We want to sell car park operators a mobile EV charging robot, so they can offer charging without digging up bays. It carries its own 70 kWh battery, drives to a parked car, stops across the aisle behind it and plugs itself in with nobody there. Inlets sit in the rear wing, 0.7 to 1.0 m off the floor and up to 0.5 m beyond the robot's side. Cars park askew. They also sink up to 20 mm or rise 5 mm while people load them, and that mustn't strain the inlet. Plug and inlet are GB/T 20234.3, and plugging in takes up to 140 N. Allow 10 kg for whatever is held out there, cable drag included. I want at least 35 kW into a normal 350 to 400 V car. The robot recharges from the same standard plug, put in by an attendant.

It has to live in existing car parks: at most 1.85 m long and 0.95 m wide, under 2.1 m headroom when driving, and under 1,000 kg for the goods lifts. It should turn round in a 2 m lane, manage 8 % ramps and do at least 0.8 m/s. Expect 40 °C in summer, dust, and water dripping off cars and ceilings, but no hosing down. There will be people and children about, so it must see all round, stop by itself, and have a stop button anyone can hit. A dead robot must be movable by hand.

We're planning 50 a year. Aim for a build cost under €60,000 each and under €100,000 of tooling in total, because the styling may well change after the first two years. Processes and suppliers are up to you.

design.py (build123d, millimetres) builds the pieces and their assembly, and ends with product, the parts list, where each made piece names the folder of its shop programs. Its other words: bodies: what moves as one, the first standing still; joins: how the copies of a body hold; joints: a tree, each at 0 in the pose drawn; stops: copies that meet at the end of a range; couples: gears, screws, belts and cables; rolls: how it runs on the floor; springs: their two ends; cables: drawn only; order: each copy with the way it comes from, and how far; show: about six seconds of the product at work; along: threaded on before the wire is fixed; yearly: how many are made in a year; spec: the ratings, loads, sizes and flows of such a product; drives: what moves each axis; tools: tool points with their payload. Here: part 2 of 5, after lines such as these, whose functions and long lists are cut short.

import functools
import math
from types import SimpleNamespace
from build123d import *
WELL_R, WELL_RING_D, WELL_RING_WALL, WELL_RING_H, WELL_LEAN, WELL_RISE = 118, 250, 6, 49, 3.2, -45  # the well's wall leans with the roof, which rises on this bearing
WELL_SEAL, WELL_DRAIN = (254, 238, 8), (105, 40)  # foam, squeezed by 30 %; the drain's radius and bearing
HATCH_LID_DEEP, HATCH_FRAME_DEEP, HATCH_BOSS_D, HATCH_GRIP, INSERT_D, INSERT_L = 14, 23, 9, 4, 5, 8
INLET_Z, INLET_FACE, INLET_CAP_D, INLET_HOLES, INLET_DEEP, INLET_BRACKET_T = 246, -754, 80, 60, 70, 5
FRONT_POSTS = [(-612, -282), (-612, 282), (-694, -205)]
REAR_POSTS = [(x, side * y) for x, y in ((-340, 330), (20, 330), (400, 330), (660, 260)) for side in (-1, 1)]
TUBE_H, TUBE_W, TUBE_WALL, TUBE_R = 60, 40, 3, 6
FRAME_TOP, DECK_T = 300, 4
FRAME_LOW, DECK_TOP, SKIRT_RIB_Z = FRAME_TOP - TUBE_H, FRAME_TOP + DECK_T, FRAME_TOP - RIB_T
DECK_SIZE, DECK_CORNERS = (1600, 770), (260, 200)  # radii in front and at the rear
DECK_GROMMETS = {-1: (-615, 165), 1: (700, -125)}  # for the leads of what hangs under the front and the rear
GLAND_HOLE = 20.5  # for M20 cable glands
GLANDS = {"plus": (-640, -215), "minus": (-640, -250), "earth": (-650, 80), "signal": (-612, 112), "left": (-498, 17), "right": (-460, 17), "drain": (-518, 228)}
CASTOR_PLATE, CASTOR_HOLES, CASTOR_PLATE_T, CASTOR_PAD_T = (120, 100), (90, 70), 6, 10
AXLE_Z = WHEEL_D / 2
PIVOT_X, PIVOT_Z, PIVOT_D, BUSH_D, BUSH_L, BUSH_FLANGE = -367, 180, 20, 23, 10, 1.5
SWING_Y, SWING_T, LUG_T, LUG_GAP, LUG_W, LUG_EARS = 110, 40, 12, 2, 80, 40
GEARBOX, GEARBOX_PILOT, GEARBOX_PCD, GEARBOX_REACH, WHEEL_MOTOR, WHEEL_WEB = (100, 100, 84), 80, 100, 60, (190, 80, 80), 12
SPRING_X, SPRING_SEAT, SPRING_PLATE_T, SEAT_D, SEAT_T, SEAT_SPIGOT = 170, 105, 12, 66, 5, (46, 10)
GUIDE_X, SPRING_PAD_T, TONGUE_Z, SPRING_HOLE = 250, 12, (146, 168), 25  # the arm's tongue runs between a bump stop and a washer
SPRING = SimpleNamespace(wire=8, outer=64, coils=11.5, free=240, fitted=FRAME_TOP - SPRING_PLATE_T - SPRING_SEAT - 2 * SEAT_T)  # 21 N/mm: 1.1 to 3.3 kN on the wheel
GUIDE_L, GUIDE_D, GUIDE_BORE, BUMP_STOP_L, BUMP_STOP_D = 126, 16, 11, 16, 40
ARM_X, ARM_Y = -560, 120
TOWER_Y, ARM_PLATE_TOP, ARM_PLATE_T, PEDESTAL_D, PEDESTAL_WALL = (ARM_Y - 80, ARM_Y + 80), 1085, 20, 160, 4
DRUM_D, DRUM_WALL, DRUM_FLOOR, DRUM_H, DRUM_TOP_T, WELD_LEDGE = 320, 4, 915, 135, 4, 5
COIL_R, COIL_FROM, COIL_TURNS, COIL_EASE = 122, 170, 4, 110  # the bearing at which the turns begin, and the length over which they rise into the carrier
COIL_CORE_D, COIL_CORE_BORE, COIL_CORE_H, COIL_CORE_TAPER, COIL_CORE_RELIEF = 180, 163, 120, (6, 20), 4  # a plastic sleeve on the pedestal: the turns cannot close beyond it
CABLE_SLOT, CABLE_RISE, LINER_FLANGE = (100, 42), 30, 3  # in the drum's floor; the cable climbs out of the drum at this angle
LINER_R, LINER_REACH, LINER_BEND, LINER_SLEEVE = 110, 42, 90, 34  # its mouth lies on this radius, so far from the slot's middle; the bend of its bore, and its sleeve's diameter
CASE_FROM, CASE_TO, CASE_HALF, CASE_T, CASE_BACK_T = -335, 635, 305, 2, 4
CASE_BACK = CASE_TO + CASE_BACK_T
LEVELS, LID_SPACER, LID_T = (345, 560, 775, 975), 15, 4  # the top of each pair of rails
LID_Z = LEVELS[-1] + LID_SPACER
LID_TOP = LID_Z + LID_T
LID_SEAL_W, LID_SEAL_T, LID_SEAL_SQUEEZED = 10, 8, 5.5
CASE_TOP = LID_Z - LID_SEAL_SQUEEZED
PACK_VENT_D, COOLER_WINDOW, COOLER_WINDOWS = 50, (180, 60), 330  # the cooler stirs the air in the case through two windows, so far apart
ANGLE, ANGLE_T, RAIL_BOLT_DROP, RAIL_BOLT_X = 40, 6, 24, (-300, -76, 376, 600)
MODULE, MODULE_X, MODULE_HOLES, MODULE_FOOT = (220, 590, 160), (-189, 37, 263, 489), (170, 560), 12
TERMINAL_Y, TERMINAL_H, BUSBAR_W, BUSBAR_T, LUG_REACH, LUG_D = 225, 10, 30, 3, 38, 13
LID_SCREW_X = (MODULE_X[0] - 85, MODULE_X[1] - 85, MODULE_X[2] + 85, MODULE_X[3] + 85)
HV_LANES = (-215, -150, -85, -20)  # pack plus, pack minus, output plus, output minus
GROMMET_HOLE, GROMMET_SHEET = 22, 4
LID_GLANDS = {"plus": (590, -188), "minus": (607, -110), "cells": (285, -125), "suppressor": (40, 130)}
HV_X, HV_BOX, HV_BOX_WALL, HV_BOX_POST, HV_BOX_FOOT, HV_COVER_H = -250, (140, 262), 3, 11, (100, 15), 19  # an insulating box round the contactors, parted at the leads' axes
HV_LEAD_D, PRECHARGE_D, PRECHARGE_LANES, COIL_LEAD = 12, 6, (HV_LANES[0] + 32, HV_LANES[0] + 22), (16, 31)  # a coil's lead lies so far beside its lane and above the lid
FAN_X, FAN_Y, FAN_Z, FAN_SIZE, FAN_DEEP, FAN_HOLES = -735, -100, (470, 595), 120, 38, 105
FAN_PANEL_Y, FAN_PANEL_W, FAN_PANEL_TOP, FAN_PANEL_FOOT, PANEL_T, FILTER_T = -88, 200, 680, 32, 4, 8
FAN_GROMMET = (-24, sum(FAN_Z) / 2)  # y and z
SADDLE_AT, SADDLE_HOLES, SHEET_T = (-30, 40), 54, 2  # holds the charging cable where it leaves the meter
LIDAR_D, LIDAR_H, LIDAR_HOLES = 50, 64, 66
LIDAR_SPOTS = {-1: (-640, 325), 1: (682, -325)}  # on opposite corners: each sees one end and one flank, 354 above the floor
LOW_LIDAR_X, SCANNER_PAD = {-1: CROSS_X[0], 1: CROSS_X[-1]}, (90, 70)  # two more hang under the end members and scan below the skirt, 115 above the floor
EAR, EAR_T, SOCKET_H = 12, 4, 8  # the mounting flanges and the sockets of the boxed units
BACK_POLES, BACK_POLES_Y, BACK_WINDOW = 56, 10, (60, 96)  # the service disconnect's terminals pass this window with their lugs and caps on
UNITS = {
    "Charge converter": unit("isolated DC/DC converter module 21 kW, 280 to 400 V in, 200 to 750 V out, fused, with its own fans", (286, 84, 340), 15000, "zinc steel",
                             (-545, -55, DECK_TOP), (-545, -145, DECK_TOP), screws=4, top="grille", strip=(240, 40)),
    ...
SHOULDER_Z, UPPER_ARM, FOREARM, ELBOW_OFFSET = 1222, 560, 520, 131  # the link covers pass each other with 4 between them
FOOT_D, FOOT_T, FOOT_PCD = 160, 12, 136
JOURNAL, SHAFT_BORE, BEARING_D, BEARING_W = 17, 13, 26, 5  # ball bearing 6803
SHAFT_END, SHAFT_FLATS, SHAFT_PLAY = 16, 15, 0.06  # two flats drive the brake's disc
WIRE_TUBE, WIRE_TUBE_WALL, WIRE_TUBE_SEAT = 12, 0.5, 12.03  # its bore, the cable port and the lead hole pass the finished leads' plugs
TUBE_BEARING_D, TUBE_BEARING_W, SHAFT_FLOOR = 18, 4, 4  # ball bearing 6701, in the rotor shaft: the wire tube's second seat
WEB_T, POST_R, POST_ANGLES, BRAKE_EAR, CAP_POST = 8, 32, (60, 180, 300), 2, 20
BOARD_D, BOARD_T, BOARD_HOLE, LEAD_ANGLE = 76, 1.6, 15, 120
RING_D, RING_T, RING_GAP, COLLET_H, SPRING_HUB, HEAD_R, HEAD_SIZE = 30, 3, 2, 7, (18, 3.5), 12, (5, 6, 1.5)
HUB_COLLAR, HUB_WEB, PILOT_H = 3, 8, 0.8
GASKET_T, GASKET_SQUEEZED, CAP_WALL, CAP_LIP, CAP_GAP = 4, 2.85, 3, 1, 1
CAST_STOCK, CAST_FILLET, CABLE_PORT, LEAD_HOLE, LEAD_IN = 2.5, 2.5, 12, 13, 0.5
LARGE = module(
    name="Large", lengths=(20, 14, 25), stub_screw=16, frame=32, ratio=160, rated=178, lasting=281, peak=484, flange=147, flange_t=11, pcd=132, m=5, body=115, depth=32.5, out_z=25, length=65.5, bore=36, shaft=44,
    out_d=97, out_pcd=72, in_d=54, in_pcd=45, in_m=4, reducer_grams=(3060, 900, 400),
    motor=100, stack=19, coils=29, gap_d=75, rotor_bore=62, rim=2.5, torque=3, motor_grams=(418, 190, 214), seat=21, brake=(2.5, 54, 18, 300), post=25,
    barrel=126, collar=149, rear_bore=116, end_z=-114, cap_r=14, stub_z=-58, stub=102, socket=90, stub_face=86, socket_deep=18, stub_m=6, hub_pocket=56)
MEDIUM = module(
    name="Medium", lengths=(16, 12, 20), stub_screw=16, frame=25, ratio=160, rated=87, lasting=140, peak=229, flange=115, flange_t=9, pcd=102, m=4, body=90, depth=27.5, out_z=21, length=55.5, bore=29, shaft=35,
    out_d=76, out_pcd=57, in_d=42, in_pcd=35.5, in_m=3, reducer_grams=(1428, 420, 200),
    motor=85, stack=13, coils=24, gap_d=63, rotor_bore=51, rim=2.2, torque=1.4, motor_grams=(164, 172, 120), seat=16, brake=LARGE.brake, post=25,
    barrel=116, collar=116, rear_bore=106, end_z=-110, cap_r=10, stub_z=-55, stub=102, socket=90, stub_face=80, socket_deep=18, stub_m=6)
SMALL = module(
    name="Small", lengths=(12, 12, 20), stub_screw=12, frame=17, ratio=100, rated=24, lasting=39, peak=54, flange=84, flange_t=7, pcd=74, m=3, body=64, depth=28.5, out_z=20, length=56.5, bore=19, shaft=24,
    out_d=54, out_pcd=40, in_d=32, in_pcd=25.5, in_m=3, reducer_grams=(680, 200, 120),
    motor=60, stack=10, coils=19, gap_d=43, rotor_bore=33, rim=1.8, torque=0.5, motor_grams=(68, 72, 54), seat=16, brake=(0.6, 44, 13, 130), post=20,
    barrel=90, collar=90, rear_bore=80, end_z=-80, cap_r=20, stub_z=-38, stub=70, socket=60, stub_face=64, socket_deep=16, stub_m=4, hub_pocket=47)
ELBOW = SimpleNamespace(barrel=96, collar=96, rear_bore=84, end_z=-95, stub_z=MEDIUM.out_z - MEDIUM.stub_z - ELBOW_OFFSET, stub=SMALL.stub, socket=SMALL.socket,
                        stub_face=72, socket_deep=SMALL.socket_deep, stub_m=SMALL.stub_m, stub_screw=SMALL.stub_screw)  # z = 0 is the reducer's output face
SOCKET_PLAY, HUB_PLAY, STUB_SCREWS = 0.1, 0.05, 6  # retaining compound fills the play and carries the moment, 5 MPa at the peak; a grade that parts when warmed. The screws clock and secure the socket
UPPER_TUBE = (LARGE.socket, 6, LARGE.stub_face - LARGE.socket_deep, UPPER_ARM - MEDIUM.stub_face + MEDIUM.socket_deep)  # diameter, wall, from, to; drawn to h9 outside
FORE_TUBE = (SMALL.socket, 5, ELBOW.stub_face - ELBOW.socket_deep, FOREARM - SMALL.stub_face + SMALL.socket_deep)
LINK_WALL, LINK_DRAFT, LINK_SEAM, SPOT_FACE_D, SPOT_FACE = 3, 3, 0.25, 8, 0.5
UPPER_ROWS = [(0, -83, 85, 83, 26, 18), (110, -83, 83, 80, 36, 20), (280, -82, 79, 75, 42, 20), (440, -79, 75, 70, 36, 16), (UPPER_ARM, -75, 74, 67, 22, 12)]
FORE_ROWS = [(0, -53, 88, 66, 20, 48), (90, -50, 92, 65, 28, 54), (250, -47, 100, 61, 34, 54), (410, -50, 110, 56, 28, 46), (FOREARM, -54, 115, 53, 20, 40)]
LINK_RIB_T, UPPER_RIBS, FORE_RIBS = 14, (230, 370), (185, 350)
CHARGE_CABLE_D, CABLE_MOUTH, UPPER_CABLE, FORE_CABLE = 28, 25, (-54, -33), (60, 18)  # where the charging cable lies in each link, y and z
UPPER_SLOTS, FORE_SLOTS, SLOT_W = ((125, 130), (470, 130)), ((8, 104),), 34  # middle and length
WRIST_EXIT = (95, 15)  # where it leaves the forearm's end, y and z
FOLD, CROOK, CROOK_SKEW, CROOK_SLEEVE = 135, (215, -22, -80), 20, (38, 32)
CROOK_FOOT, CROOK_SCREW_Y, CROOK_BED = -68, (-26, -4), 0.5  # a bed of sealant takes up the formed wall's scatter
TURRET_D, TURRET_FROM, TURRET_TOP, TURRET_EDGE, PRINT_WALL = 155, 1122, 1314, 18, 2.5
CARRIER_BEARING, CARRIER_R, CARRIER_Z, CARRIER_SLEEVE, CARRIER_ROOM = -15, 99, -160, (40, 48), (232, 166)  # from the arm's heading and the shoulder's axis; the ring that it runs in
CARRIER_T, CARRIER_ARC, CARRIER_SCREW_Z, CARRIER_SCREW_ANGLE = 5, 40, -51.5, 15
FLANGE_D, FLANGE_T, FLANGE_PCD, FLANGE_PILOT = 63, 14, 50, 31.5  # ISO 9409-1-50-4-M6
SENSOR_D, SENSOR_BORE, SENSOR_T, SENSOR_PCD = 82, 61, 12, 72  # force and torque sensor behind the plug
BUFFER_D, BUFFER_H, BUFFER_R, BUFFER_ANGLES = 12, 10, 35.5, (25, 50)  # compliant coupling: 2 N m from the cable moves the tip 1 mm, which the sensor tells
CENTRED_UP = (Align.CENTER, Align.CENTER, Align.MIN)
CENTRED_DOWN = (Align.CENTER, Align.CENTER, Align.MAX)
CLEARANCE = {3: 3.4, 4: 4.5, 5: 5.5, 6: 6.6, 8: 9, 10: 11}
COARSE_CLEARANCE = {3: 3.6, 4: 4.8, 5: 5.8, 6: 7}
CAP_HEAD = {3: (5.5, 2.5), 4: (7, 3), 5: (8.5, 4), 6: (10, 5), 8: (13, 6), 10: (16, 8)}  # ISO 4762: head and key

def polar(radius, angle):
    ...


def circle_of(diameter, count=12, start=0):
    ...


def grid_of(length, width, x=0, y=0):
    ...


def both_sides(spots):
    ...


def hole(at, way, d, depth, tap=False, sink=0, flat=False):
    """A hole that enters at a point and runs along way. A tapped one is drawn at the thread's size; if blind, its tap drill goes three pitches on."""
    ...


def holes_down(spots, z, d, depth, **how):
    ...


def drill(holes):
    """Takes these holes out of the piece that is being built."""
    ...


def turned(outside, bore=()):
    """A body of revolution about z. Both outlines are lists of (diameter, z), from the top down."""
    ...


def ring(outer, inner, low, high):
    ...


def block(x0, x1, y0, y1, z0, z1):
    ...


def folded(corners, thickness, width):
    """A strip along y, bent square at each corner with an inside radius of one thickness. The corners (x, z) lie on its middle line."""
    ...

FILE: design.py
def unit_holes(u):
    """The screw holes in a boxed unit's flanges, about its middle."""
    spots = grid_of(u.size[0] + EAR, u.size[1] - 14)
    return spots if u.screws == 4 else spots[::3]


def unit_place(u, k=0):
    """Those on the back of the case stand upright, and those under the lid hang."""
    spot = u.spots[k]
    return Plane(spot, x_dir=(0, 0, 1), z_dir=(1, 0, 0)).location if spot[0] == CASE_BACK else Pos(spot) * Rot(180 * (spot[2] == LID_Z), 0, u.turn)


def unit_screws(*levels):
    """Where the screws of the units on the deck, the lid or the back of the case stand on the robot."""
    return [(unit_place(u, k) * Pos(at)).position for u in UNITS.values() for k, spot in enumerate(u.spots) if set(levels) & set(spot[::2]) for at in unit_holes(u)]


def unit_threads(thickness, *levels):
    return holes_down([(at.X, at.Y) for at in unit_screws(*levels)], thickness, 4, thickness + 3, tap=True)


LIDAR_SCREWS = [(side * LIDAR_HOLES / 2, 0) for side in (-1, 1)]
FAN_FOOT_SCREWS = [(FAN_X + FAN_PANEL_FOOT - 11, FAN_PANEL_Y + k * 75) for k in (-1, 0, 1)]
SADDLE_SCREWS = [(SADDLE_AT[0] + side * SADDLE_HOLES / 2, SADDLE_AT[1]) for side in (-1, 1)]
DECK_HOLES = [*unit_threads(DECK_T, DECK_TOP),
              *holes_down([(x + a, y) for x, y in LIDAR_SPOTS.values() for a, _ in LIDAR_SCREWS] + FAN_FOOT_SCREWS, DECK_T, 4, DECK_T + 3, tap=True)]


def make_deck():
    with BuildPart() as deck:
        with BuildSketch() as outline:
            Rectangle(*DECK_SIZE)
            for end, radius in zip((0, -1), DECK_CORNERS):
                fillet(outline.vertices().group_by(Axis.X)[end], radius)
            for spots, d in (([UNITS["Pack vent"].spots[0][:2]], PACK_VENT_D), (FRONT_POSTS + REAR_POSTS, 8), (GLANDS.values(), GLAND_HOLE), (DECK_GROMMETS.values(), GROMMET_HOLE)):
                with Locations(*spots):
                    Circle(d / 2, mode=Mode.SUBTRACT)
        extrude(amount=DECK_T)
        drill(DECK_HOLES)
    return deck.part


CASTOR_PAD_HOLES = holes_down(grid_of(*CASTOR_HOLES), CASTOR_PAD_T, 10, CASTOR_PAD_T + 3, tap=True)


def make_castor_pad():
    with BuildPart() as pad:
        with BuildSketch():
            RectangleRounded(*CASTOR_PLATE, 14)
        extrude(amount=CASTOR_PAD_T)
        drill(CASTOR_PAD_HOLES)
    return pad.part


SCANNER_PAD_HOLES = holes_down(LIDAR_SCREWS, CASTOR_PAD_T, 4, CASTOR_PAD_T + 3, tap=True)


def make_scanner_pad():
    with BuildPart() as pad:
        with BuildSketch():
            RectangleRounded(*SCANNER_PAD, 8)
        extrude(amount=CASTOR_PAD_T)
        drill(SCANNER_PAD_HOLES)
    return pad.part


LUG_HOLES = holes_down([(0, 0)], LUG_T, PIVOT_D, LUG_T + 3)


def make_pivot_lug():
    """A saddle that is welded round three sides of the cross member."""
    seat, eye = FRAME_LOW - PIVOT_Z, TUBE_W / 2
    with BuildPart() as lug:
        with BuildSketch() as outline:
            Polygon((-eye + 4, -eye), (eye - 4, -eye), (LUG_W / 2, seat), (LUG_W / 2, seat + LUG_EARS), (-LUG_W / 2, seat + LUG_EARS), (-LUG_W / 2, seat), align=None)
            fillet(outline.vertices().group_by(Axis.Y)[0], 16)
            with Locations((0, seat)):
                Rectangle(TUBE_W + 0.6, LUG_EARS, align=(Align.CENTER, Align.MIN), mode=Mode.SUBTRACT)
        extrude(amount=LUG_T)
        drill(LUG_HOLES)
    return lug.part


SPRING_PAD_HOLES = holes_down([(0, 0)], SPRING_PAD_T, 10, SPRING_PAD_T + 4, tap=True)


def make_spring_pad():
    with BuildPart() as pad:
        with BuildSketch():
            RectangleRounded(50, 70, 8)
        extrude(amount=SPRING_PAD_T)
        drill(SPRING_PAD_HOLES)
    return pad.part


def make_spring_plate():
    """Welded under the deck and to the cross member; about the spring's axis."""
    with BuildPart() as plate:
        with BuildSketch(), Locations((GUIDE_X - TUBE_W / 2 - SPRING_X, 0)):
            RectangleRounded(100, 70, 8, align=(Align.MAX, Align.CENTER))
        extrude(amount=SPRING_PLATE_T)
        drill(SPRING_PAD_HOLES)
    return plate.part


ARM_PLATE_HOLES = holes_down(circle_of(FOOT_PCD, 8, 22.5), ARM_PLATE_T, 8, ARM_PLATE_T + 3, tap=True)
DRUM_DRAIN = [hole((*polar(*WELL_DRAIN), 0), (0, 0, 1), 20, ARM_PLATE_T + 3, tap=True)]
BUS_WAY, PEDESTAL_L = 40, ARM_PLATE_TOP - ARM_PLATE_T - DRUM_FLOOR


def make_arm_plate():
    """Closes the pedestal and carries the arm's foot."""
    with BuildPart() as plate:
        with BuildSketch():
            Circle(FOOT_D / 2)
            Circle(BUS_WAY / 2, mode=Mode.SUBTRACT)
        extrude(amount=ARM_PLATE_T)
        drill(ARM_PLATE_HOLES)
    return plate.part


def make_pedestal():
    with BuildPart() as tube:
        add(ring(PEDESTAL_D, PEDESTAL_D - 2 * PEDESTAL_WALL, 0, PEDESTAL_L))
    return tube.part


COIL_CORE_OUTLINE = ([(COIL_CORE_D - 2 * COIL_CORE_TAPER[0], COIL_CORE_H), (COIL_CORE_D, COIL_CORE_H - COIL_CORE_TAPER[1]), (COIL_CORE_D, 0)],
                     [(COIL_CORE_BORE, COIL_CORE_H), (COIL_CORE_BORE, COIL_CORE_RELIEF), (COIL_CORE_BORE + 2 * COIL_CORE_RELIEF, 0)])


def make_coil_core():
    """Stands on the drum's floor, free to turn round the pedestal and captive under the carrier. Its top tapers away from the leads, and its foot clears the pedestal's weld."""
    with BuildPart() as core:
        add(turned(*COIL_CORE_OUTLINE))
    return core.part


SLOT_AT = Rot(0, 0, COIL_FROM) * Pos(LINER_R, -LINER_REACH) * Rot(0, 0, 90)  # the leads leave the jacket on a tangent to their turns


def make_drum_floor():
    """About the turret's axis. Its two ears lie on the tower's rear legs, and the leads from the tray go down between them."""
    rim, ears, legs = DRUM_D / 2 + WELD_LEDGE, PIVOT_X - ARM_X + TUBE_W / 2 + WELD_LEDGE, TOWER_Y[1] - TOWER_Y[0]
    with BuildPart() as plate:
        with BuildSketch() as outline:
            Circle(rim)
            Rectangle(ears, legs + TUBE_H + 2 * WELD_LEDGE, align=(Align.MIN, Align.CENTER))
            with Locations((rim + 1, 0)):
                Rectangle(rim, legs - TUBE_H - 2 * WELD_LEDGE, align=(Align.MIN, Align.CENTER), mode=Mode.SUBTRACT)
            fillet(outline.vertices().filter_by_position(Axis.X, 1, ears + 1), 8)
            Circle(BUS_WAY / 2, mode=Mode.SUBTRACT)
            with Locations(SLOT_AT):
                SlotOverall(*CABLE_SLOT, mode=Mode.SUBTRACT)
        extrude(amount=ARM_PLATE_T)
        drill(DRUM_DRAIN)
    return plate.part


def make_drum_wall():
    with BuildPart() as tube:
        add(ring(DRUM_D, DRUM_D - 2 * DRUM_WALL, 0, DRUM_H))
    return tube.part


def make_drum_top():
    with BuildPart() as plate:
        add(ring(DRUM_D, WELL_RING_D - 2 * WELL_RING_WALL, 0, DRUM_TOP_T))
    return plate.part


def make_well_ring():
    """The wall of the well, welded all round on the drum; its top rises along x."""
    with BuildPart() as wall:
        add(ring(WELL_RING_D, WELL_RING_D - 2 * WELL_RING_WALL, 0, 2 * WELL_RING_H))
        split(bisect_by=Plane.XY.rotated((0, -WELL_LEAN, 0)).moved(Pos(0, 0, WELL_RING_H)), keep=Keep.BOTTOM)
    return wall.part


def make_well_seal():
    with BuildPart() as seal:
        add(ring(*WELL_SEAL[:2], 0, WELL_SEAL[2]))
    return seal.part


LINER_BORE = CHARGE_CABLE_D + 0.6
CABLE_BORE = Plane((LINER_REACH, 0, ARM_PLATE_T + LINER_BORE / 2 + 0.7), x_dir=(0, 0, -1), z_dir=(1, 0, 0))
LINER_AXIS = Axis(CABLE_BORE.origin - (0, 0, LINER_BEND), (0, -1, 0))


def make_cable_liner():
    """Stops the slot in the drum's floor, and turns the charging cable level with it. The jacket's end is set fast in its bore with polyurethane sealant, so nothing slides and no water passes."""
    length, width = CABLE_SLOT
    with BuildPart() as liner:
        with BuildSketch(CABLE_BORE):
            Circle(LINER_SLEEVE / 2)
        revolve(axis=LINER_AXIS, revolution_arc=90)
        fillet(liner.faces().sort_by(Axis.X)[-1].edges(), 2)
        split(bisect_by=Plane.XY.offset(ARM_PLATE_T / 2))
        with BuildSketch():
            SlotOverall(length - 0.3, width - 0.3)
        extrude(amount=ARM_PLATE_T)
        with BuildSketch():
            SlotOverall(length + 4 * LINER_FLANGE, width + 2 * LINER_FLANGE)
        extrude(amount=-LINER_FLANGE)
        with BuildSketch(CABLE_BORE):
            Circle(LINER_BORE / 2)
        revolve(axis=LINER_AXIS, revolution_arc=90, mode=Mode.SUBTRACT)
    return liner.part


INLET_BRACKET_HOLES = holes_down(grid_of(INLET_HOLES, INLET_HOLES), 0, 5, INLET_BRACKET_T + 3, tap=True)


def make_inlet_bracket():
    """Hangs from the deck; x is up."""
    with BuildPart() as bracket:
        with BuildSketch():
            with Locations((FRAME_TOP - INLET_Z, 0)):
                Rectangle(98, 90, align=(Align.MAX, Align.CENTER))
            Circle(29, mode=Mode.SUBTRACT)
        extrude(amount=-INLET_BRACKET_T)
        drill(INLET_BRACKET_HOLES)
    return bracket.part


FAN_PANEL = [(PANEL_T / 2, FAN_PANEL_TOP - DECK_TOP), (PANEL_T / 2, PANEL_T / 2), (FAN_PANEL_FOOT, PANEL_T / 2)]
FAN_PANEL_HOLES = [hole((0, y, z), (1, 0, 0), 4, PANEL_T + 3, tap=True) for h in FAN_Z for y, z in grid_of(FAN_HOLES, FAN_HOLES, FAN_Y - FAN_PANEL_Y, h - DECK_TOP)]
FAN_OPENINGS = [hole((0, y - FAN_PANEL_Y, z - DECK_TOP), (1, 0, 0), d, PANEL_T + 3) for y, z, d in (*((FAN_Y, z, FAN_SIZE - 5) for z in FAN_Z), (*FAN_GROMMET, GROMMET_HOLE))]
FAN_FOOT_HOLES = holes_down([(x - FAN_X, y - FAN_PANEL_Y) for x, y in FAN_FOOT_SCREWS], PANEL_T, CLEARANCE[4], PANEL_T + 3)


def make_fan_panel():
    with BuildPart() as sheet:
        add(folded(FAN_PANEL, PANEL_T, FAN_PANEL_W))
        drill(FAN_OPENINGS + FAN_PANEL_HOLES + FAN_FOOT_HOLES)
    return sheet.part


HV_BOX_AT = Pos(HV_X, sum(HV_LANES) / len(HV_LANES), LID_TOP)
HV_BOX_H = UNITS["Contactor"].size[2] + SOCKET_H + LUG_D / 2
HV_BOX_SCREWS = grid_of(HV_BOX_FOOT[0] - 30, HV_BOX[1] + HV_BOX_FOOT[1] + 2)


def hv_box_walls(low, high):
    """The walls and corner posts of either half, with the seats for the leads on the parting."""
    middle, end = HV_BOX_AT.position.Y, HV_BOX[0] / 2
    with BuildSketch(Plane.XY.offset(low)) as outline:
        Rectangle(*HV_BOX)
        RectangleRounded(*(size - 2 * HV_BOX_WALL for size in HV_BOX), HV_BOX_WALL, mode=Mode.SUBTRACT)
        with GridLocations(*HV_BOX, 2, 2):
            Circle(HV_BOX_POST / 2)
    extrude(outline.sketch, amount=high - low)
    drill([*(hole((-end, y - middle, HV_BOX_H), (1, 0, 0), HV_LEAD_D + 0.6, 2 * end + 1) for y in HV_LANES),
           *(hole((end, y - middle, HV_BOX_H), (-1, 0, 0), PRECHARGE_D + 0.6, 2 * HV_BOX_WALL) for y in PRECHARGE_LANES)])


def make_high_voltage_box():
    """Stands round the four contactors; no opening is left that takes a finger."""
    with BuildPart() as box:
        hv_box_walls(0, HV_BOX_H)
        with GridLocations(0, HV_BOX[1] + HV_BOX_FOOT[1], 1, 2):
            Box(*HV_BOX_FOOT, EAR_T, align=CENTRED_UP)
        drill([*holes_down(HV_BOX_SCREWS, EAR_T, COARSE_CLEARANCE[4], EAR_T), *holes_down(grid_of(*HV_BOX), HV_BOX_H, INSERT_D, INSERT_L + 2),
               *(hole((HV_BOX[0] / 2, y + COIL_LEAD[0] - HV_BOX_AT.position.Y, COIL_LEAD[1]), (-1, 0, 0), 8, 2 * HV_BOX_WALL) for y in HV_LANES)])
    return box.part


def make_high_voltage_cover():
    top = HV_BOX_H + HV_COVER_H
    with BuildPart() as cover:
        hv_box_walls(HV_BOX_H, top)
        with Locations((0, 0, top)):
            Box(*HV_BOX, HV_BOX_WALL, align=CENTRED_DOWN)
        drill(holes_down(grid_of(*HV_BOX), top, COARSE_CLEARANCE[4], HV_COVER_H))
    return cover.part


# ================================================================ battery case
def make_case_side():
    """In the flat: x as on the robot, y is the height."""
    with BuildPart() as wall:
        with BuildSketch():
            with Locations((CASE_FROM, DECK_TOP)):
                Rectangle(CASE_TO - CASE_FROM, CASE_TOP - DECK_TOP, align=Align.MIN)
            with Locations(*((x, z - RAIL_BOLT_DROP) for x in RAIL_BOLT_X for z in LEVELS)):
                Circle(COARSE_CLEARANCE[6] / 2, mode=Mode.SUBTRACT)
        extrude(amount=CASE_T)
    return wall.part


CASE_END = 2 * (CASE_HALF + CASE_T), CASE_TOP - DECK_TOP


def make_case_end():
    with BuildPart() as wall:
        with BuildSketch():
            with Locations((0, DECK_TOP)):
                Rectangle(*CASE_END, align=(Align.CENTER, Align.MIN))
        extrude(amount=CASE_T)
    return wall.part


CASE_BACK_THREADS = holes_down([(at.Y, at.Z) for at in unit_screws(CASE_BACK)], CASE_BACK_T, 4, CASE_BACK_T + 3, tap=True)


def make_case_back():
    """Carries the pack's cooler and, behind the hatch, the service disconnect and the service panel."""
    with BuildPart() as wall:
        with BuildSketch():
            with Locations((0, DECK_TOP)):
                Rectangle(*CASE_END, align=(Align.CENTER, Align.MIN))
            with Locations(UNITS["Service disconnect"].spots[0][1:]):
                RectangleRounded(*BACK_WINDOW, 6, mode=Mode.SUBTRACT)
            with Locations(UNITS["Pack cooler"].spots[0][1:]), GridLocations(0, COOLER_WINDOWS, 1, 2):
                RectangleRounded(*COOLER_WINDOW, 12, mode=Mode.SUBTRACT)
        extrude(amount=CASE_BACK_T)
        drill(CASE_BACK_THREADS)
    return wall.part


MODULE_RAIL_L, CASE_MIDDLE = CASE_TO - CASE_FROM - 20, (CASE_FROM + CASE_TO) / 2
MODULE_RAIL_HOLES = [*(hole((x - CASE_MIDDLE + a * MODULE_HOLES[0] / 2, CASE_HALF - MODULE_HOLES[1] / 2, 0), (0, 0, 1), 6, ANGLE_T + 3, tap=True) for x in MODULE_X for a in (-1, 1)),
                     *(hole((x - CASE_MIDDLE, 0, RAIL_BOLT_DROP), (0, 1, 0), 6, ANGLE_T + 3, tap=True) for x in RAIL_BOLT_X)]


def make_module_rail():
    """An angle along x, with its corner on the axis: the leg in y carries the modules, the leg in z is bolted to the wall."""
    with BuildPart() as rail:
        with BuildSketch(Plane.YZ):
            Rectangle(ANGLE, ANGLE_T, align=Align.MIN)
            Rectangle(ANGLE_T, ANGLE, align=Align.MIN)
        extrude(amount=MODULE_RAIL_L / 2, both=True)
        drill(MODULE_RAIL_HOLES)
    return rail.part


LID_SCREWS = both_sides([(x, MODULE_HOLES[1] / 2) for x in LID_SCREW_X])
LID_THREADS = [*unit_threads(LID_T, LID_TOP, LID_Z), *holes_down([tuple((HV_BOX_AT * Pos(at)).position)[:2] for at in HV_BOX_SCREWS] + SADDLE_SCREWS, LID_T, 4, LID_T + 3, tap=True)]


def case_outline(grown):
    """The middle line of the case's walls, grown all round."""
    front, rear = CASE_FROM - CASE_T / 2, CASE_TO + CASE_BACK_T / 2
    return Pos((front + rear) / 2, 0) * Face.make_rect(rear - front + 2 * grown, 2 * CASE_HALF + CASE_T + 2 * grown)


def make_lid_seal():
    with BuildPart() as seal:
        with BuildSketch() as outline:
            add(case_outline(LID_SEAL_W / 2))
            fillet(outline.vertices(), LID_SEAL_W / 2)
            add(case_outline(-LID_SEAL_W / 2), mode=Mode.SUBTRACT)
        extrude(amount=-LID_SEAL_T)
    return seal.part


def make_case_lid():
    """Closes the pack, and is the tray for the switchgear and the controllers."""
    with BuildPart() as lid:
        with BuildSketch() as outline:
            add(case_outline(LID_SEAL_W / 2))
            fillet(outline.vertices(), LID_SEAL_W / 2)
            for spots, d in ((LID_SCREWS, COARSE_CLEARANCE[6]), (LID_GLANDS.values(), GLAND_HOLE)):
                with Locations(*spots):
                    Circle(d / 2, mode=Mode.SUBTRACT)
        extrude(amount=LID_T)
        drill(LID_THREADS)
    return lid.part


MODULE_PITCH = MODULE_X[1] - MODULE_X[0]


def make_busbar():
    with BuildPart() as bar:
        with BuildSketch():
            RectangleRounded(MODULE_PITCH + BUSBAR_W, BUSBAR_W, 6)
            with GridLocations(MODULE_PITCH, 0, 2, 1):
                SlotOverall(12, CLEARANCE[8], mode=Mode.SUBTRACT)
        extrude(amount=BUSBAR_T)
    return bar.part


# ================================================================ wheel suspension
PIVOT = (PIVOT_X, PIVOT_Z - AXLE_Z)
LEDGE, TONGUE_LOW, TONGUE_TOP = (z - AXLE_Z for z in (SPRING_SEAT, *TONGUE_Z))

SWING_OUTLINE = [(PIVOT_X - 26, PIVOT[1] - 26), (-110, -20), (-58, -56), (GUIDE_X - 28, -56), (GUIDE_X - 24, TONGUE_LOW), (GUIDE_X + 28, TONGUE_LOW), (GUIDE_X + 28, TONGUE_TOP),
                 (SPRING_X + 44, TONGUE_TOP), (SPRING_X + 40, LEDGE), (SPRING_X - 44, LEDGE), (58, 56), (-58, 56), (-110, 40), (PIVOT_X - 26, PIVOT[1] + 28)]
SWING_BOLTS = circle_of(GEARBOX_PCD, 4, 45)
SWING_BOLT_HOLES = holes_down(SWING_BOLTS, SWING_T, CLEARANCE[8], SWING_T + 1)
SWING_BORES = [*holes_down([(0, 0)], SWING_T, GEARBOX_PILOT, SWING_T + 0.5), *holes_down([PIVOT], SWING_T, BUSH_D, SWING_T + 1)]
SWING_EDGE_HOLES = [hole((GUIDE_X, TONGUE_TOP, SWING_T / 2), (0, -1, 0), SPRING_HOLE, TONGUE_TOP - TONGUE_LOW + 3), hole((SPRING_X, LEDGE, SWING_T / 2), (0, -1, 0), 10, 13, tap="blind")]


def make_swing_arm():
    """In the flat, about the axle: y is the height."""
    with BuildPart() as arm:
        with BuildSketch() as outline:
            Polygon(*SWING_OUTLINE, align=None)
            fillet(outline.vertices(), 6)
        extrude(amount=SWING_T)
        drill([*SWING_BORES, *SWING_BOLT_HOLES, *SWING_EDGE_HOLES])
    return arm.part


PIN_L = SWING_T + 2 * (LUG_GAP + LUG_T) + 0.4  # the washer clamps the pin's end, and does not bend the lugs
PIN_OUTLINE = [(27, 5), (28, 4.5), (28, 0), (PIVOT_D - 0.04, 0), (PIVOT_D - 0.04, 1 - PIN_L), (PIVOT_D - 2, -PIN_L)]
PIN_HOLES = [hole((0, 0, -PIN_L), (0, 0, 1), 8, 14, tap="blind")]


def make_pivot_pin():
    with BuildPart() as pin:
        add(turned(PIN_OUTLINE))
        drill(PIN_HOLES)
    return pin.part


def make_spring_guide():
    """A spacer on the long screw whose washer ends the arm's drop."""
    with BuildPart() as guide:
        add(ring(GUIDE_D, GUIDE_BORE, -GUIDE_L, 0))
    return guide.part


SEAT_H = SEAT_T + SEAT_SPIGOT[1]
SEAT_OUTLINE = ([(SEAT_SPIGOT[0] - 4, SEAT_H), (SEAT_SPIGOT[0], SEAT_H - 2), (SEAT_SPIGOT[0], SEAT_T), (SEAT_D, SEAT_T), (SEAT_D, 0)], [(CLEARANCE[10], SEAT_H), (CLEARANCE[10], 0)])


def make_spring_seat():
    with BuildPart() as seat:
        add(turned(*SEAT_OUTLINE))
    return seat.part


def make_wheel_spring():
    with BuildPart() as spring:
        add(ring(SPRING.outer, SPRING.outer - 2 * SPRING.wire, 0, SPRING.fitted))
    return spring.part


# ================================================================ joint housings and elbow: sand cast, then machined
def cast_outline(j):
    """The barrel as it is cast, from the front face down."""
    return [(j.collar, 0), *([(j.collar, -13), (j.barrel, -24)] if j.collar > j.barrel else []), (j.barrel, j.end_z)]


def housing_bore(j):
    windings = j.motor - 2 * j.rim + 2
    return [(j.body + 0.04 + 2 * LEAD_IN, 0), (j.body + 0.04, -LEAD_IN), (j.body + 0.04, -j.depth - 1), (j.motor + 0.06 + 2 * LEAD_IN, -j.depth - 1), (j.motor + 0.06, -j.depth - 1 - LEAD_IN),
            (j.motor + 0.06, j.stator_z), (windings, j.stator_z), (windings, j.web_z), (BEARING_D + 0.02 + 2 * LEAD_IN, j.web_z), (BEARING_D + 0.02, j.web_z - LEAD_IN),
            (BEARING_D + 0.02, j.web_z - BEARING_W - 0.5), (BEARING_D - 3, j.web_z - BEARING_W - 0.5), (BEARING_D - 3, j.back_z), (j.rear_bore, j.back_z), (j.rear_bore, j.end_z)]


def stub_frame(j):
    """On the stub's face, looking in."""
    return Plane((j.stub_face, 0, j.stub_z), x_dir=(0, 1, 0), z_dir=(-1, 0, 0))


def radial_holes(frame, diameter, z, d, depth, **how):
    return [hole(frame.from_local_coords((x, y, z)), frame.from_local_coords((-x, -y, 0)) - frame.origin, d, depth, **how) for x, y in circle_of(diameter, STUB_SCREWS)]


def stub_holes(j):
    return radial_holes(stub_frame(j), j.stub, j.socket_deep / 2, CLEARANCE[j.stub_m], (j.stub - j.socket) / 2 + 3, sink=2.24 * j.stub_m)


def stub_room(j):
    """The cored room in the stub, down to the barrel."""
    core, barrel = Solid.make_cylinder(j.socket / 2 - 3, j.stub_face, stub_frame(j)), Solid.make_cylinder(j.barrel / 2, 200, Plane((0, 0, -190), x_dir=(-1, 0, 0)))
    room = core - barrel
    return room.fillet(CAST_FILLET, new_edges(core, barrel, combined=room))


def cast_body(j):
    """Barrel and stub, blended into each other."""
    barrel, stub = Rot(0, 0, 180) * turned(cast_outline(j)), Solid.make_cylinder(j.stub / 2, j.stub_face, stub_frame(j))
    body = barrel + stub
    return body.fillet(CAST_FILLET, new_edges(barrel, stub, combined=body))


def tee(j):
    """Barrel and stub of a casting, with the socket bored."""
    add(cast_body(j))
    add(stub_room(j), mode=Mode.SUBTRACT)
    bore = j.socket + SOCKET_PLAY
    add(stub_frame(j).location * turned([(bore, j.socket_deep), (bore, LEAD_IN), (bore + 2 * LEAD_IN + 2, -1)]), mode=Mode.SUBTRACT)


def flange_threads(j):
    return holes_down(circle_of(j.pcd, start=15), 0, j.m, 2 * j.m, tap="blind")


def web_holes(j):
    """Threads for the brake, and the way for the motor's lead, straight under the windings."""
    through_web = j.motor / 2 - j.rim + 1 > POST_R + 2
    return [*(hole((*polar(POST_R, a), j.back_z), (0, 0, 1), 3, WEB_T + 1 if through_web else 7, tap=through_web or "blind") for a in POST_ANGLES),
            hole((*polar(j.motor / 2 - j.rim + LEAD_IN - LEAD_HOLE / 2, LEAD_ANGLE), j.back_z), (0, 0, 1), LEAD_HOLE, WEB_T + 1)]


def lead_radius(j):
    """The middle of the windings' end turns, well outside the rotor."""
    return (j.motor - 2 * j.rim + j.gap_d + 2.6) / 4


def cable_port(j):
    """Slants from the room behind the motor into the stub."""
    inner, outer = Vector(j.rear_bore / 2 - 6, 0, j.back_z), Vector(j.barrel / 2 + 6, 0, max(j.stub_z, j.back_z + 17))
    return hole(inner - (outer - inner).normalized() * 5, outer - inner, CABLE_PORT, (outer - inner).length + 5)


def cover_threads(j):
    """In the large housing, for the turret's cover."""
    return [hole((0, side * j.barrel / 2, j.stator_z + 6), (0, -side, 0), 4, 7, tap="blind") for side in (-1, 1) if j is LARGE]


def carrier_threads(j):
    """In the large housing's collar, between the reducer's screws."""
    bearings = [-90 - CARRIER_BEARING + side * CARRIER_SCREW_ANGLE for side in (-1, 1) if j is LARGE]
    return [hole((*polar(j.collar / 2, a), j.stub_z - CARRIER_SCREW_Z), (*polar(-1, a), 0), 4, 10, tap="blind") for a in bearings]


def make_joint_housing(j):
    with BuildPart() as case:
        tee(j)
        add(Rot(0, 0, 180) * turned(housing_bore(j)), mode=Mode.SUBTRACT)
        drill([*flange_threads(j), *web_holes(j), *stub_holes(j), *cover_threads(j), *carrier_threads(j), cable_port(j)])
    return case.part


def output_face(j):
    """The pilot that enters the reducer's output, and the relief for its input shaft; z = 0 is the output face."""
    return [(j.shaft + 4.97, 0), (j.shaft + 4.97, 0.3 - PILOT_H), (j.shaft + 4.37, -PILOT_H)], [(WIRE_TUBE_SEAT, 2), (j.shaft + 1.5, 2), (j.shaft + 1.5, -PILOT_H)]


def upside_down(outline):
    return [(d, -z) for d, z in outline[::-1]]


ELBOW_PILOT = upside_down(output_face(MEDIUM)[0])
ELBOW_BORE = [*upside_down(output_face(MEDIUM)[1]), (WIRE_TUBE_SEAT, -HUB_WEB), (ELBOW.rear_bore, -HUB_WEB), (ELBOW.rear_bore, ELBOW.end_z)]
ELBOW_HOLES = holes_down(circle_of(MEDIUM.out_pcd, start=15), 0, CLEARANCE[MEDIUM.m], HUB_WEB + 3)
ELBOW_PORT = hole((ELBOW.barrel / 2, 0, ELBOW.stub_z), (-1, 0, 0), 24, 14)


def make_elbow():
    with BuildPart() as elbow:
        tee(ELBOW)
        add(turned(ELBOW_PILOT))
        add(Rot(0, 0, 180) * turned(ELBOW_BORE), mode=Mode.SUBTRACT)
        drill([*ELBOW_HOLES, *stub_holes(ELBOW), ELBOW_PORT])
    return elbow.part


# ================================================================ turned parts of the joints
def rotor_shaft_outline(j):
    lip, seat_end, end = j.rotor_bore + 4, j.input_z - j.seat, j.board_z + RING_GAP
    outside = [(lip, j.input_z + 3), (lip, j.input_z), (j.rotor_bore - 0.04, j.input_z), (j.rotor_bore - 0.04, seat_end + LEAD_IN), (j.rotor_bore - 0.04 - 2 * LEAD_IN, seat_end),
               (JOURNAL + 2.4, seat_end), (JOURNAL + 2.4, j.web_z), (JOURNAL + 0.01, j.web_z), (JOURNAL + 0.01, j.back_z - 1),
               (SHAFT_END - SHAFT_PLAY, j.back_z - 2), (SHAFT_END - SHAFT_PLAY, end + 0.4), (SHAFT_END - 0.8, end)]
    floor, seat = seat_end + SHAFT_FLOOR, TUBE_BEARING_D + 0.02
    bore = [(j.in_d + 0.82, j.input_z + 3), (j.in_d + 0.02, j.input_z + 2.6), (j.in_d + 0.02, j.input_z), (j.bore, j.input_z), (j.bore, floor + TUBE_BEARING_W + 1),
            (TUBE_BEARING_D + 1, floor + TUBE_BEARING_W + 1), (seat, floor + TUBE_BEARING_W + 1 - LEAD_IN), (seat, floor), (TUBE_BEARING_D - 2, floor), (TUBE_BEARING_D - 2, floor - 0.8),
            (SHAFT_BORE, floor - 0.8), (SHAFT_BORE, end)]
    return outside, list(dict.fromkeys(bore))


def rotor_shaft_holes(j):
    return holes_down(circle_of(j.in_pcd, 6), j.input_z, j.in_m + 0.3, j.seat + 1)


def make_rotor_shaft(j):
    with BuildPart() as shaft:
        add(turned(*rotor_shaft_outline(j)))
        drill(rotor_shaft_holes(j))
        with BuildSketch(Plane.XY.offset(j.back_z - 2)), GridLocations(0, SHAFT_FLATS - SHAFT_PLAY + 4, 1, 2):
            Rectangle(SHAFT_END, 4)
        extrude(amount=j.board_z - j.back_z, mode=Mode.SUBTRACT)
    return shaft.part


def hub_outline(j):
    spigot, top = j.socket + SOCKET_PLAY - HUB_PLAY, HUB_COLLAR + j.socket_deep - 0.5
    pilot, relief = output_face(j)
    return ([(spigot - 2 * LEAD_IN, top), (spigot, top - LEAD_IN), (spigot, HUB_COLLAR), (j.stub, HUB_COLLAR), (j.stub, 0), *pilot],
            [(j.hub_pocket, top), (j.hub_pocket, HUB_WEB), (WIRE_TUBE_SEAT, HUB_WEB), *relief])


def hub_holes(j):
    """Screw holes and their counterbores, then the threads round the rim."""
    spots, top = circle_of(j.out_pcd, start=15), HUB_COLLAR + j.socket_deep - 0.5
    sunk = holes_down(spots, top, CAP_HEAD[j.m][0] + 1, top - HUB_WEB, flat=True) if j.hub_pocket < j.out_pcd else []
    return [*sunk, *holes_down(spots, HUB_WEB, CLEARANCE[j.m], HUB_WEB + 3)], radial_holes(
        Plane.XY, j.socket, HUB_COLLAR + j.socket_deep / 2, j.stub_m, (j.socket - j.hub_pocket) / 2 + 2.5, tap=True)


def make_output_hub(j):
    with BuildPart() as hub:
        add(turned(*hub_outline(j)))
        drill([h for group in hub_holes(j) for h in group])
    return hub.part


FLANGE_OUTLINE = ([(FLANGE_D - 1, FLANGE_T), (FLANGE_D, FLANGE_T - 0.5), (FLANGE_D, 0), *output_face(SMALL)[0]],
                  [(FLANGE_PILOT + 0.82, FLANGE_T), (FLANGE_PILOT + 0.02, FLANGE_T - 0.4), (FLANGE_PILOT + 0.02, HUB_WEB), (WIRE_TUBE_SEAT, HUB_WEB), *output_face(SMALL)[1]])
FLANGE_SCREWS = [polar(SMALL.out_pcd / 2, quarter + a) for quarter in (0, 90, 180, 270) for a in (-15, 15)]
FLANGE_BOLTS, FLANGE_DOWEL = circle_of(FLANGE_PCD, 4), polar(FLANGE_PCD / 2, 135)
FLANGE_HOLES = [*holes_down(FLANGE_SCREWS, FLANGE_T, 6, FLANGE_T - HUB_WEB, flat=True), *holes_down(FLANGE_SCREWS, HUB_WEB, CLEARANCE[3], HUB_WEB + 3),
                *holes_down(FLANGE_BOLTS, FLANGE_T, 6, FLANGE_T + 3, tap=True)]
FLANGE_DOWEL_HOLE = hole((*FLANGE_DOWEL, FLANGE_T), (0, 0, -1), 6, FLANGE_T + 1)


def make_tool_flange():
    with BuildPart() as flange:
        add(turned(*FLANGE_OUTLINE))
        drill([*FLANGE_HOLES, FLANGE_DOWEL_HOLE])
    return flange.part


FOOT_H = SHOULDER_Z + LARGE.stub_z - LARGE.hub_z - ARM_PLATE_TOP
FOOT_OUTLINE = ([(LARGE.stub, FOOT_H), (LARGE.stub, FOOT_T + 4), (LARGE.stub + 8, FOOT_T), (FOOT_D - 2, FOOT_T), (FOOT_D, FOOT_T - 1), (FOOT_D, 0)],
                [(LARGE.socket + SOCKET_PLAY + 2 * LEAD_IN, FOOT_H), (LARGE.socket + SOCKET_PLAY, FOOT_H - LEAD_IN), (LARGE.socket + SOCKET_PLAY, FOOT_H - LARGE.socket_deep),
                 (LARGE.socket - 6, FOOT_H - LARGE.socket_deep), (LARGE.socket - 6, 0)])
FOOT_HOLES = holes_down(circle_of(FOOT_PCD, 8, 22.5), FOOT_T, CLEARANCE[8], FOOT_T + 3)
FOOT_SIDE_HOLES = radial_holes(Plane.XY, LARGE.stub, FOOT_H - LARGE.socket_deep / 2, CLEARANCE[LARGE.stub_m], 9, sink=2.24 * LARGE.stub_m)


def make_arm_foot():
    with BuildPart() as foot:
        add(turned(*FOOT_OUTLINE))
        drill(FOOT_HOLES + FOOT_SIDE_HOLES)
    return foot.part


def wire_tube_span(j):
    return j.board_z - BOARD_T - RING_GAP - RING_T - COLLET_H, j.out_z + HUB_WEB


def make_wire_tube(j):
    """Turns with the output: it keeps the cable off the fast shaft, and carries the output encoder's ring."""
    with BuildPart() as tube:
        add(ring(WIRE_TUBE, WIRE_TUBE - 2 * WIRE_TUBE_WALL, *wire_tube_span(j)))
    return tube.part


ALONG_LINK = Plane((0, 0, 0), x_dir=(0, 0, 1), z_dir=(1, 0, 0))


def link_tube_holes(size, j):
    d, wall, start, end = size
    return [h for z in (start + j.socket_deep / 2, end - j.socket_deep / 2) for h in radial_holes(ALONG_LINK, d, z, j.stub_m, wall + 2, tap=True)]


def link_tube(size, j):
    d, wall, start, end = size
    with BuildPart() as tube:
        with BuildSketch(Plane.YZ.offset(start)):
            Circle(d / 2)
            Circle(d / 2 - wall, mode=Mode.SUBTRACT)
        extrude(amount=end - start)
        drill(link_tube_holes(size, j))
    return tube.part


def make_upper_arm_tube():
    return link_tube(UPPER_TUBE, LARGE)


def make_forearm_tube():
    return link_tube(FORE_TUBE, SMALL)


# ================================================================ caps, seals and boards of the joints
def make_joint_cap(j):
    rim, posts = j.end_z - CAP_GAP, [polar(POST_R, a) for a in POST_ANGLES]
    seat = j.board_z - BOARD_T - CAP_POST
    with BuildPart() as cap:
        with Locations((0, 0, rim)):
            Cylinder(j.barrel / 2, rim - j.cap_z, align=CENTRED_DOWN)
        fillet(cap.faces().sort_by(Axis.Z)[0].edges(), j.cap_r)
        whole = cap.part
        with BuildPart(mode=Mode.SUBTRACT) as room:
            with Locations((0, 0, rim + 1)):
                Cylinder(j.rear_bore / 2 + 1, rim + 1 - j.cap_z - CAP_WALL, align=CENTRED_DOWN)
            fillet(room.faces().sort_by(Axis.Z)[0].edges(), j.cap_r - CAP_WALL)
        add(turned([(j.barrel - 2 * CAP_LIP, j.end_z), (j.barrel - 2 * CAP_LIP, j.end_z - GASKET_SQUEEZED)]), mode=Mode.SUBTRACT)  # the gasket's rebate
        add([whole & Solid.make_cylinder(5.2, seat - j.cap_z - 1, Plane((x, y, j.cap_z + 1))) for x, y in posts])
        drill([*(hole((x, y, j.cap_z), (0, 0, 1), 6.6, seat - j.cap_z - 3) for x, y in posts), *holes_down(posts, seat, CLEARANCE[3], 4)])
    return cap.part


def make_cap_gasket(j):
    with BuildPart() as gasket:
        add(ring(j.barrel - 2 * CAP_LIP - 0.2, j.rear_bore - 3, 0, GASKET_T))
    return gasket.part


def make_wrist_sleeve():
    """Hides a wrist reducer's flange and screws."""
    j, bore = SMALL, SMALL.flange + 0.3
    with BuildPart() as sleeve:
        add(turned([(j.barrel - 8, j.hub_z), (j.barrel - 2, j.hub_z - 2), (j.barrel, j.hub_z - 5), (j.barrel, 0)],
                   [(j.stub + 2, j.hub_z), (j.stub + 2, j.hub_z - 2), (bore - 5, j.hub_z - 2), (bore, j.hub_z - 6), (bore, 0)]))
    return sleeve.part


BOARD_NOTCHES = ((0, 9, 30), (-LEAD_ANGLE, 7, 30))  # bearing, width, radius of the floor; the parts' side looks away from the motor


def make_drive_board():
    with BuildPart() as board:
        with BuildSketch():
            Circle(BOARD_D / 2)
            Circle(BOARD_HOLE / 2, mode=Mode.SUBTRACT)
            with Locations(*(polar(POST_R, a) for a in POST_ANGLES)):
                Circle(1.6, mode=Mode.SUBTRACT)
            for bearing, width, floor in BOARD_NOTCHES:
                with Locations(polar(floor + 10, bearing)):
                    SlotOverall(20, width, rotation=bearing, mode=Mode.SUBTRACT)
        extrude(amount=BOARD_T)
    return board.part


# ================================================================ covers of the arm
def link_trapezium(row, wall, more=0):
    """Half a link cover's section, above the seam, with its draft."""
    x, y0, y1, high, _, _ = row
    y0, y1, high = y0 + wall, y1 - wall, high - wall + more
    lean = high * math.tan(math.radians(LINK_DRAFT))
    return Face(Wire.make_polygon([(x, y0, 0), (x, y1, 0), (x, y1 - lean, high), (x, y0 + lean, high)]))


def link_section(row, wall):
    outline = link_trapezium(row, wall)
    for radius, pick in ((row[4], 0), (row[5], -1)):
        outline = outline.fillet_2d(radius - wall, [outline.vertices().group_by(Axis.Z)[-1].sort_by(Axis.Y)[pick]])
    return outline


def link_end(row, wall, way):
    """A quarter barrel about the joint's axis, between the drafted sides."""
    x, _, _, high, *radii = row
    drum = Solid.make_cylinder(high - wall, 300, Plane((x, -150, 0), x_dir=(0, 0, -1), z_dir=(0, 1, 0)))
    barrel = (drum & Solid.extrude(link_trapezium(row, wall, 5), (way * 100, 0, 0))).solid()
    for radius, pick in zip(radii, (0, -1)):
        barrel = barrel.fillet(radius - wall, [barrel.edges().filter_by(GeomType.ELLIPSE).sort_by(Axis.Y)[pick]])
    return barrel


def link_body(rows, wall=0):
    """The upper half of a link: lofted along it, with a barrel at each end."""
    middle = Solid.make_loft([link_section(row, wall).outer_wire() for row in rows])
    return middle.fuse(link_end(rows[0], wall, -1), link_end(rows[-1], wall, 1), tol=0.01).solid()


def link_openings(rows, half):
    """Notches for the joints' necks and slots for the charging cable: the side in y, the middle (x, z), length and width."""
    if rows is UPPER_ROWS:
        necks = [(1, (0, 0), LARGE.body + 4, LARGE.body + 4), (1, (UPPER_ARM, 0), MEDIUM.body + 4, MEDIUM.body + 4)]
        return necks + [(-1, (x, UPPER_CABLE[1]), length, SLOT_W) for x, length in UPPER_SLOTS if half < 0]
    necks = [(-1, (0, 0), ELBOW.barrel + 4, ELBOW.barrel + 4), (-1, (FOREARM, 0), SMALL.stub + 4, SMALL.stub + 4)]
    return necks + [(1, (x, FORE_CABLE[1] + 2), length, SLOT_W) for x, length in FORE_SLOTS if half > 0]


def link_screws(rows, half):
    """Where the cover's screws seat, over the ribs."""
    spots = []
    for x in UPPER_RIBS if rows is UPPER_ROWS else FORE_RIBS:
        y = 0 if rows is UPPER_ROWS else 12
        spots.append((x, y, half * max(p.Z for p, _ in link_skin(rows is UPPER_ROWS, 0).find_intersection_points(Axis((x, y, 0), (0, 0, 1))))))
    return spots


@functools.cache
def link_skin(upper, wall):
    return link_body(UPPER_ROWS if upper else FORE_ROWS, wall)


CROOK_SCREWS = [(FORE_RIBS[0], y, CROOK_FOOT) for y in CROOK_SCREW_Y]


def link_holes(rows, half):
    """For the cover's own screws, and under the forearm for those of the cable guide."""
    guide = [hole(at, (0, 0, 1), 4, 14) for at in CROOK_SCREWS if rows is FORE_ROWS and half < 0]
    return [hole(at, (0, 0, -half), 4, LINK_WALL + 3) for at in link_screws(rows, half)] + guide


WRIST_NOTCH = hole((FOREARM + 52, *WRIST_EXIT), (-1, 0, 0), SLOT_W, 50, flat=True)


def link_cover(rows, half):
    """The top (half = 1) or the bottom (-1) of a link's cover."""
    outside, inside = (link_skin(rows is UPPER_ROWS, wall) for wall in (0, LINK_WALL))
    with BuildPart() as cover:
        add(outside.split(Plane.XY.offset(LINK_SEAM)) - inside)
        if half < 0:
            mirror(about=Plane.XY, mode=Mode.REPLACE)
        for side, (x, z), length, width in link_openings(rows, half):
            with BuildSketch(Plane((x, side * 25, z), x_dir=(1, 0, 0), z_dir=(0, side, 0))):
                SlotOverall(length, width) if length > width else Circle(width / 2)
            extrude(amount=80, mode=Mode.SUBTRACT)
        drill(link_holes(rows, half) + [WRIST_NOTCH] * (rows is FORE_ROWS and half > 0))
        drill([hole(at, (0, 0, -half), SPOT_FACE_D, SPOT_FACE) for at in link_screws(rows, half)])  # true seats on the free side of the formed wall
    return cover.part


def make_upper_arm_top_cover():
    return link_cover(UPPER_ROWS, 1)


def make_upper_arm_bottom_cover():
    return link_cover(UPPER_ROWS, -1)


def make_forearm_top_cover():
    return link_cover(FORE_ROWS, 1)


def make_forearm_bottom_cover():
    return link_cover(FORE_ROWS, -1)


def link_rib(rows, k):
    """Bonded on the tube: it carries both halves of the cover, and the charging cable is pushed into it from the side."""
    upper = rows is UPPER_ROWS
    x, y, _ = link_screws(rows, 1)[k]
    tube, cable = (UPPER_TUBE, UPPER_CABLE) if upper else (FORE_TUBE, FORE_CABLE)
    with BuildPart() as bulkhead:
        add(link_skin(upper, LINK_WALL + 0.05) & block(x - LINK_RIB_T / 2, x + LINK_RIB_T / 2, -100, 100, -1, 100))
        mirror(about=Plane.XY)
        with BuildSketch(Plane.YZ.offset(x)):
            Circle(tube[0] / 2 + 0.15)
            with Locations(cable):
                Circle(CHARGE_CABLE_D / 2 + 0.1)
                Rectangle(60, CABLE_MOUTH, align=(Align.MAX if upper else Align.MIN, Align.CENTER))
        extrude(amount=LINK_RIB_T, both=True, mode=Mode.SUBTRACT)
        drill([hole(link_screws(rows, half)[k], (0, 0, -half), 2.7, 18) for half in (-1, 1)])
        if not upper and k == 0:
            drill([hole(at, (0, 0, 1), 2.7, 23) for at in CROOK_SCREWS])
    return bulkhead.part


def make_shoulder_rib():
    return link_rib(UPPER_ROWS, 0)


def make_upper_elbow_rib():
    return link_rib(UPPER_ROWS, 1)


def make_lower_elbow_rib():
    return link_rib(FORE_ROWS, 0)


def make_wrist_rib():
    return link_rib(FORE_ROWS, 1)


CROOK_BORE = Plane(CROOK, x_dir=(0, 0, 1), z_dir=(*polar(1, 90 + CROOK_SKEW), 0))


def make_cable_guide():
    """Screwed through the forearm's cover into its rib. The charging cable is set fast in its bore, as in the liner."""
    (d, length), (low, high) = CROOK_SLEEVE, CROOK_SCREW_Y
    with BuildPart() as guide:
        with BuildSketch(Plane.XY.offset(CROOK_FOOT)), Locations((FORE_RIBS[0] - 8, (low + high) / 2)):
            RectangleRounded(CROOK[0] - FORE_RIBS[0] + 8, high - low + 16, 6, align=(Align.MIN, Align.CENTER))
        extrude(amount=d / 2)
        with Locations(CROOK_BORE.location):
            Cylinder(d / 2, length)
            Cylinder(CHARGE_CABLE_D / 2 + 0.3, 3 * length, mode=Mode.SUBTRACT)
        add(link_skin(False, -CROOK_BED).mirror(Plane.XY), mode=Mode.SUBTRACT)
        drill([hole(at, (0, 0, 1), 4, 14) for at in CROOK_SCREWS])
    return guide.part


TURRET_SCREW_Z = LARGE.stub_z - LARGE.stator_z - 6
CARRIER_BORE = Plane((CARRIER_R, 0, CARRIER_Z), x_dir=(1, 0, 0), z_dir=(0, *polar(1, CABLE_RISE)))
CARRIER_SEAT = TURRET_D / 2 + CARRIER_T - SPOT_FACE


def carrier_holes(bearing, d, depth):
    """From the seats of the carrier's two screws inward, about the turret's axis."""
    return [hole((*polar(CARRIER_SEAT, a), CARRIER_SCREW_Z), (*polar(-1, a), 0), d, depth) for a in (bearing - CARRIER_SCREW_ANGLE, bearing + CARRIER_SCREW_ANGLE)]


def make_cable_carrier():
    """About the turret's axis; z = 0 is the shoulder's. The charging cable is set fast in its sleeve, as in the liner."""
    r, inner, top, edge = TURRET_D / 2, CARRIER_ROOM[1] / 2, CARRIER_SCREW_Z + 9, TURRET_FROM - SHOULDER_Z
    with BuildPart() as carrier:
        with Locations(CARRIER_BORE.location):
            Cylinder(CARRIER_SLEEVE[0] / 2, CARRIER_SLEEVE[1])
        add(ring(*CARRIER_ROOM, 2 * CARRIER_Z, 0), mode=Mode.INTERSECT)
        with BuildSketch(Plane.XZ.rotated((0, 0, -CARRIER_ARC / 2))):  # the web, which steps out round the arm's foot
            Polygon((r, top), (r, edge), (inner + 0.2, edge - 12), (inner + 0.2, CARRIER_Z), (inner + CARRIER_T, CARRIER_Z), (inner + CARRIER_T, edge - 6), (r + CARRIER_T, edge + 12), (r + CARRIER_T, top), align=None)
        revolve(revolution_arc=CARRIER_ARC)
        with BuildSketch(Plane.XZ):  # a gusset over the sleeve
            Polygon((inner + 1, CARRIER_Z), (CARRIER_R + 8, CARRIER_Z), (CARRIER_R + 8, CARRIER_Z + 20), (inner + 1, edge), align=None)
        extrude(amount=CARRIER_T, both=True)
        with Locations(CARRIER_BORE.location):
            Cylinder(CHARGE_CABLE_D / 2 + 0.3, 3 * CARRIER_SLEEVE[1], mode=Mode.SUBTRACT)
        drill(carrier_holes(0, CLEARANCE[4], CARRIER_T + 1) + carrier_holes(0, SPOT_FACE_D + 1, 0))
    return carrier.part


def turret_cover(side):
    """One half; z = 0 is the shoulder's axis, which runs along x."""
    low, high, r = TURRET_FROM - SHOULDER_Z, TURRET_TOP - SHOULDER_Z, TURRET_D / 2
    with BuildPart() as cover:
        for wall, mode in ((0, Mode.ADD), (PRINT_WALL, Mode.SUBTRACT)):
            with BuildPart(mode=mode) as can:
                with Locations((0, 0, low - wall)):
                    Cylinder(r - wall, high - low, rotation=(0, 0, -90 * side), align=CENTRED_UP)
                fillet(can.faces().sort_by(Axis.Z)[-1].edges(), TURRET_EDGE - wall)
                add(Solid.make_cylinder(LARGE.stub / 2 + 8 - wall, LARGE.stub_face - 1 + wall, Plane((0, 0, 0), x_dir=(0, -side, 0), z_dir=(1, 0, 0))))
        add(Solid.make_cylinder(7, r - LARGE.barrel / 2 - 1, Plane((0, side * LARGE.barrel / 2, TURRET_SCREW_Z), z_dir=(0, side, 0))))
        drill([hole((0, side * r, TURRET_SCREW_Z), (0, -side, 0), 8.4, r - LARGE.barrel / 2 - 5), hole((0, side * r, TURRET_SCREW_Z), (0, -side, 0), CLEARANCE[4], 20)])
        if side > 0:  # the carrier's screws draw these pads against the housing's collar
            screws = carrier_holes(90 + CARRIER_BEARING, CLEARANCE[4], 10)
            add([Solid.make_cylinder(6, 2, Plane(h.at + h.way * (CARRIER_SEAT - LARGE.collar / 2), z_dir=-h.way)) for h in screws])
            drill(screws)
        split(bisect_by=Plane((0, side * 0.2, 0), z_dir=(0, side, 0)))
    return cover.part


def make_turret_cover_left():
    return turret_cover(1)


def make_turret_cover_right():
    return turret_cover(-1)


# ================================================================ the tool
BUFFER_SPOTS = [polar(BUFFER_R, half + side * a) for half in (0, 180) for side in (-1, 1) for a in BUFFER_ANGLES]
SENSOR_SCREWS = circle_of(SENSOR_PCD, 4)
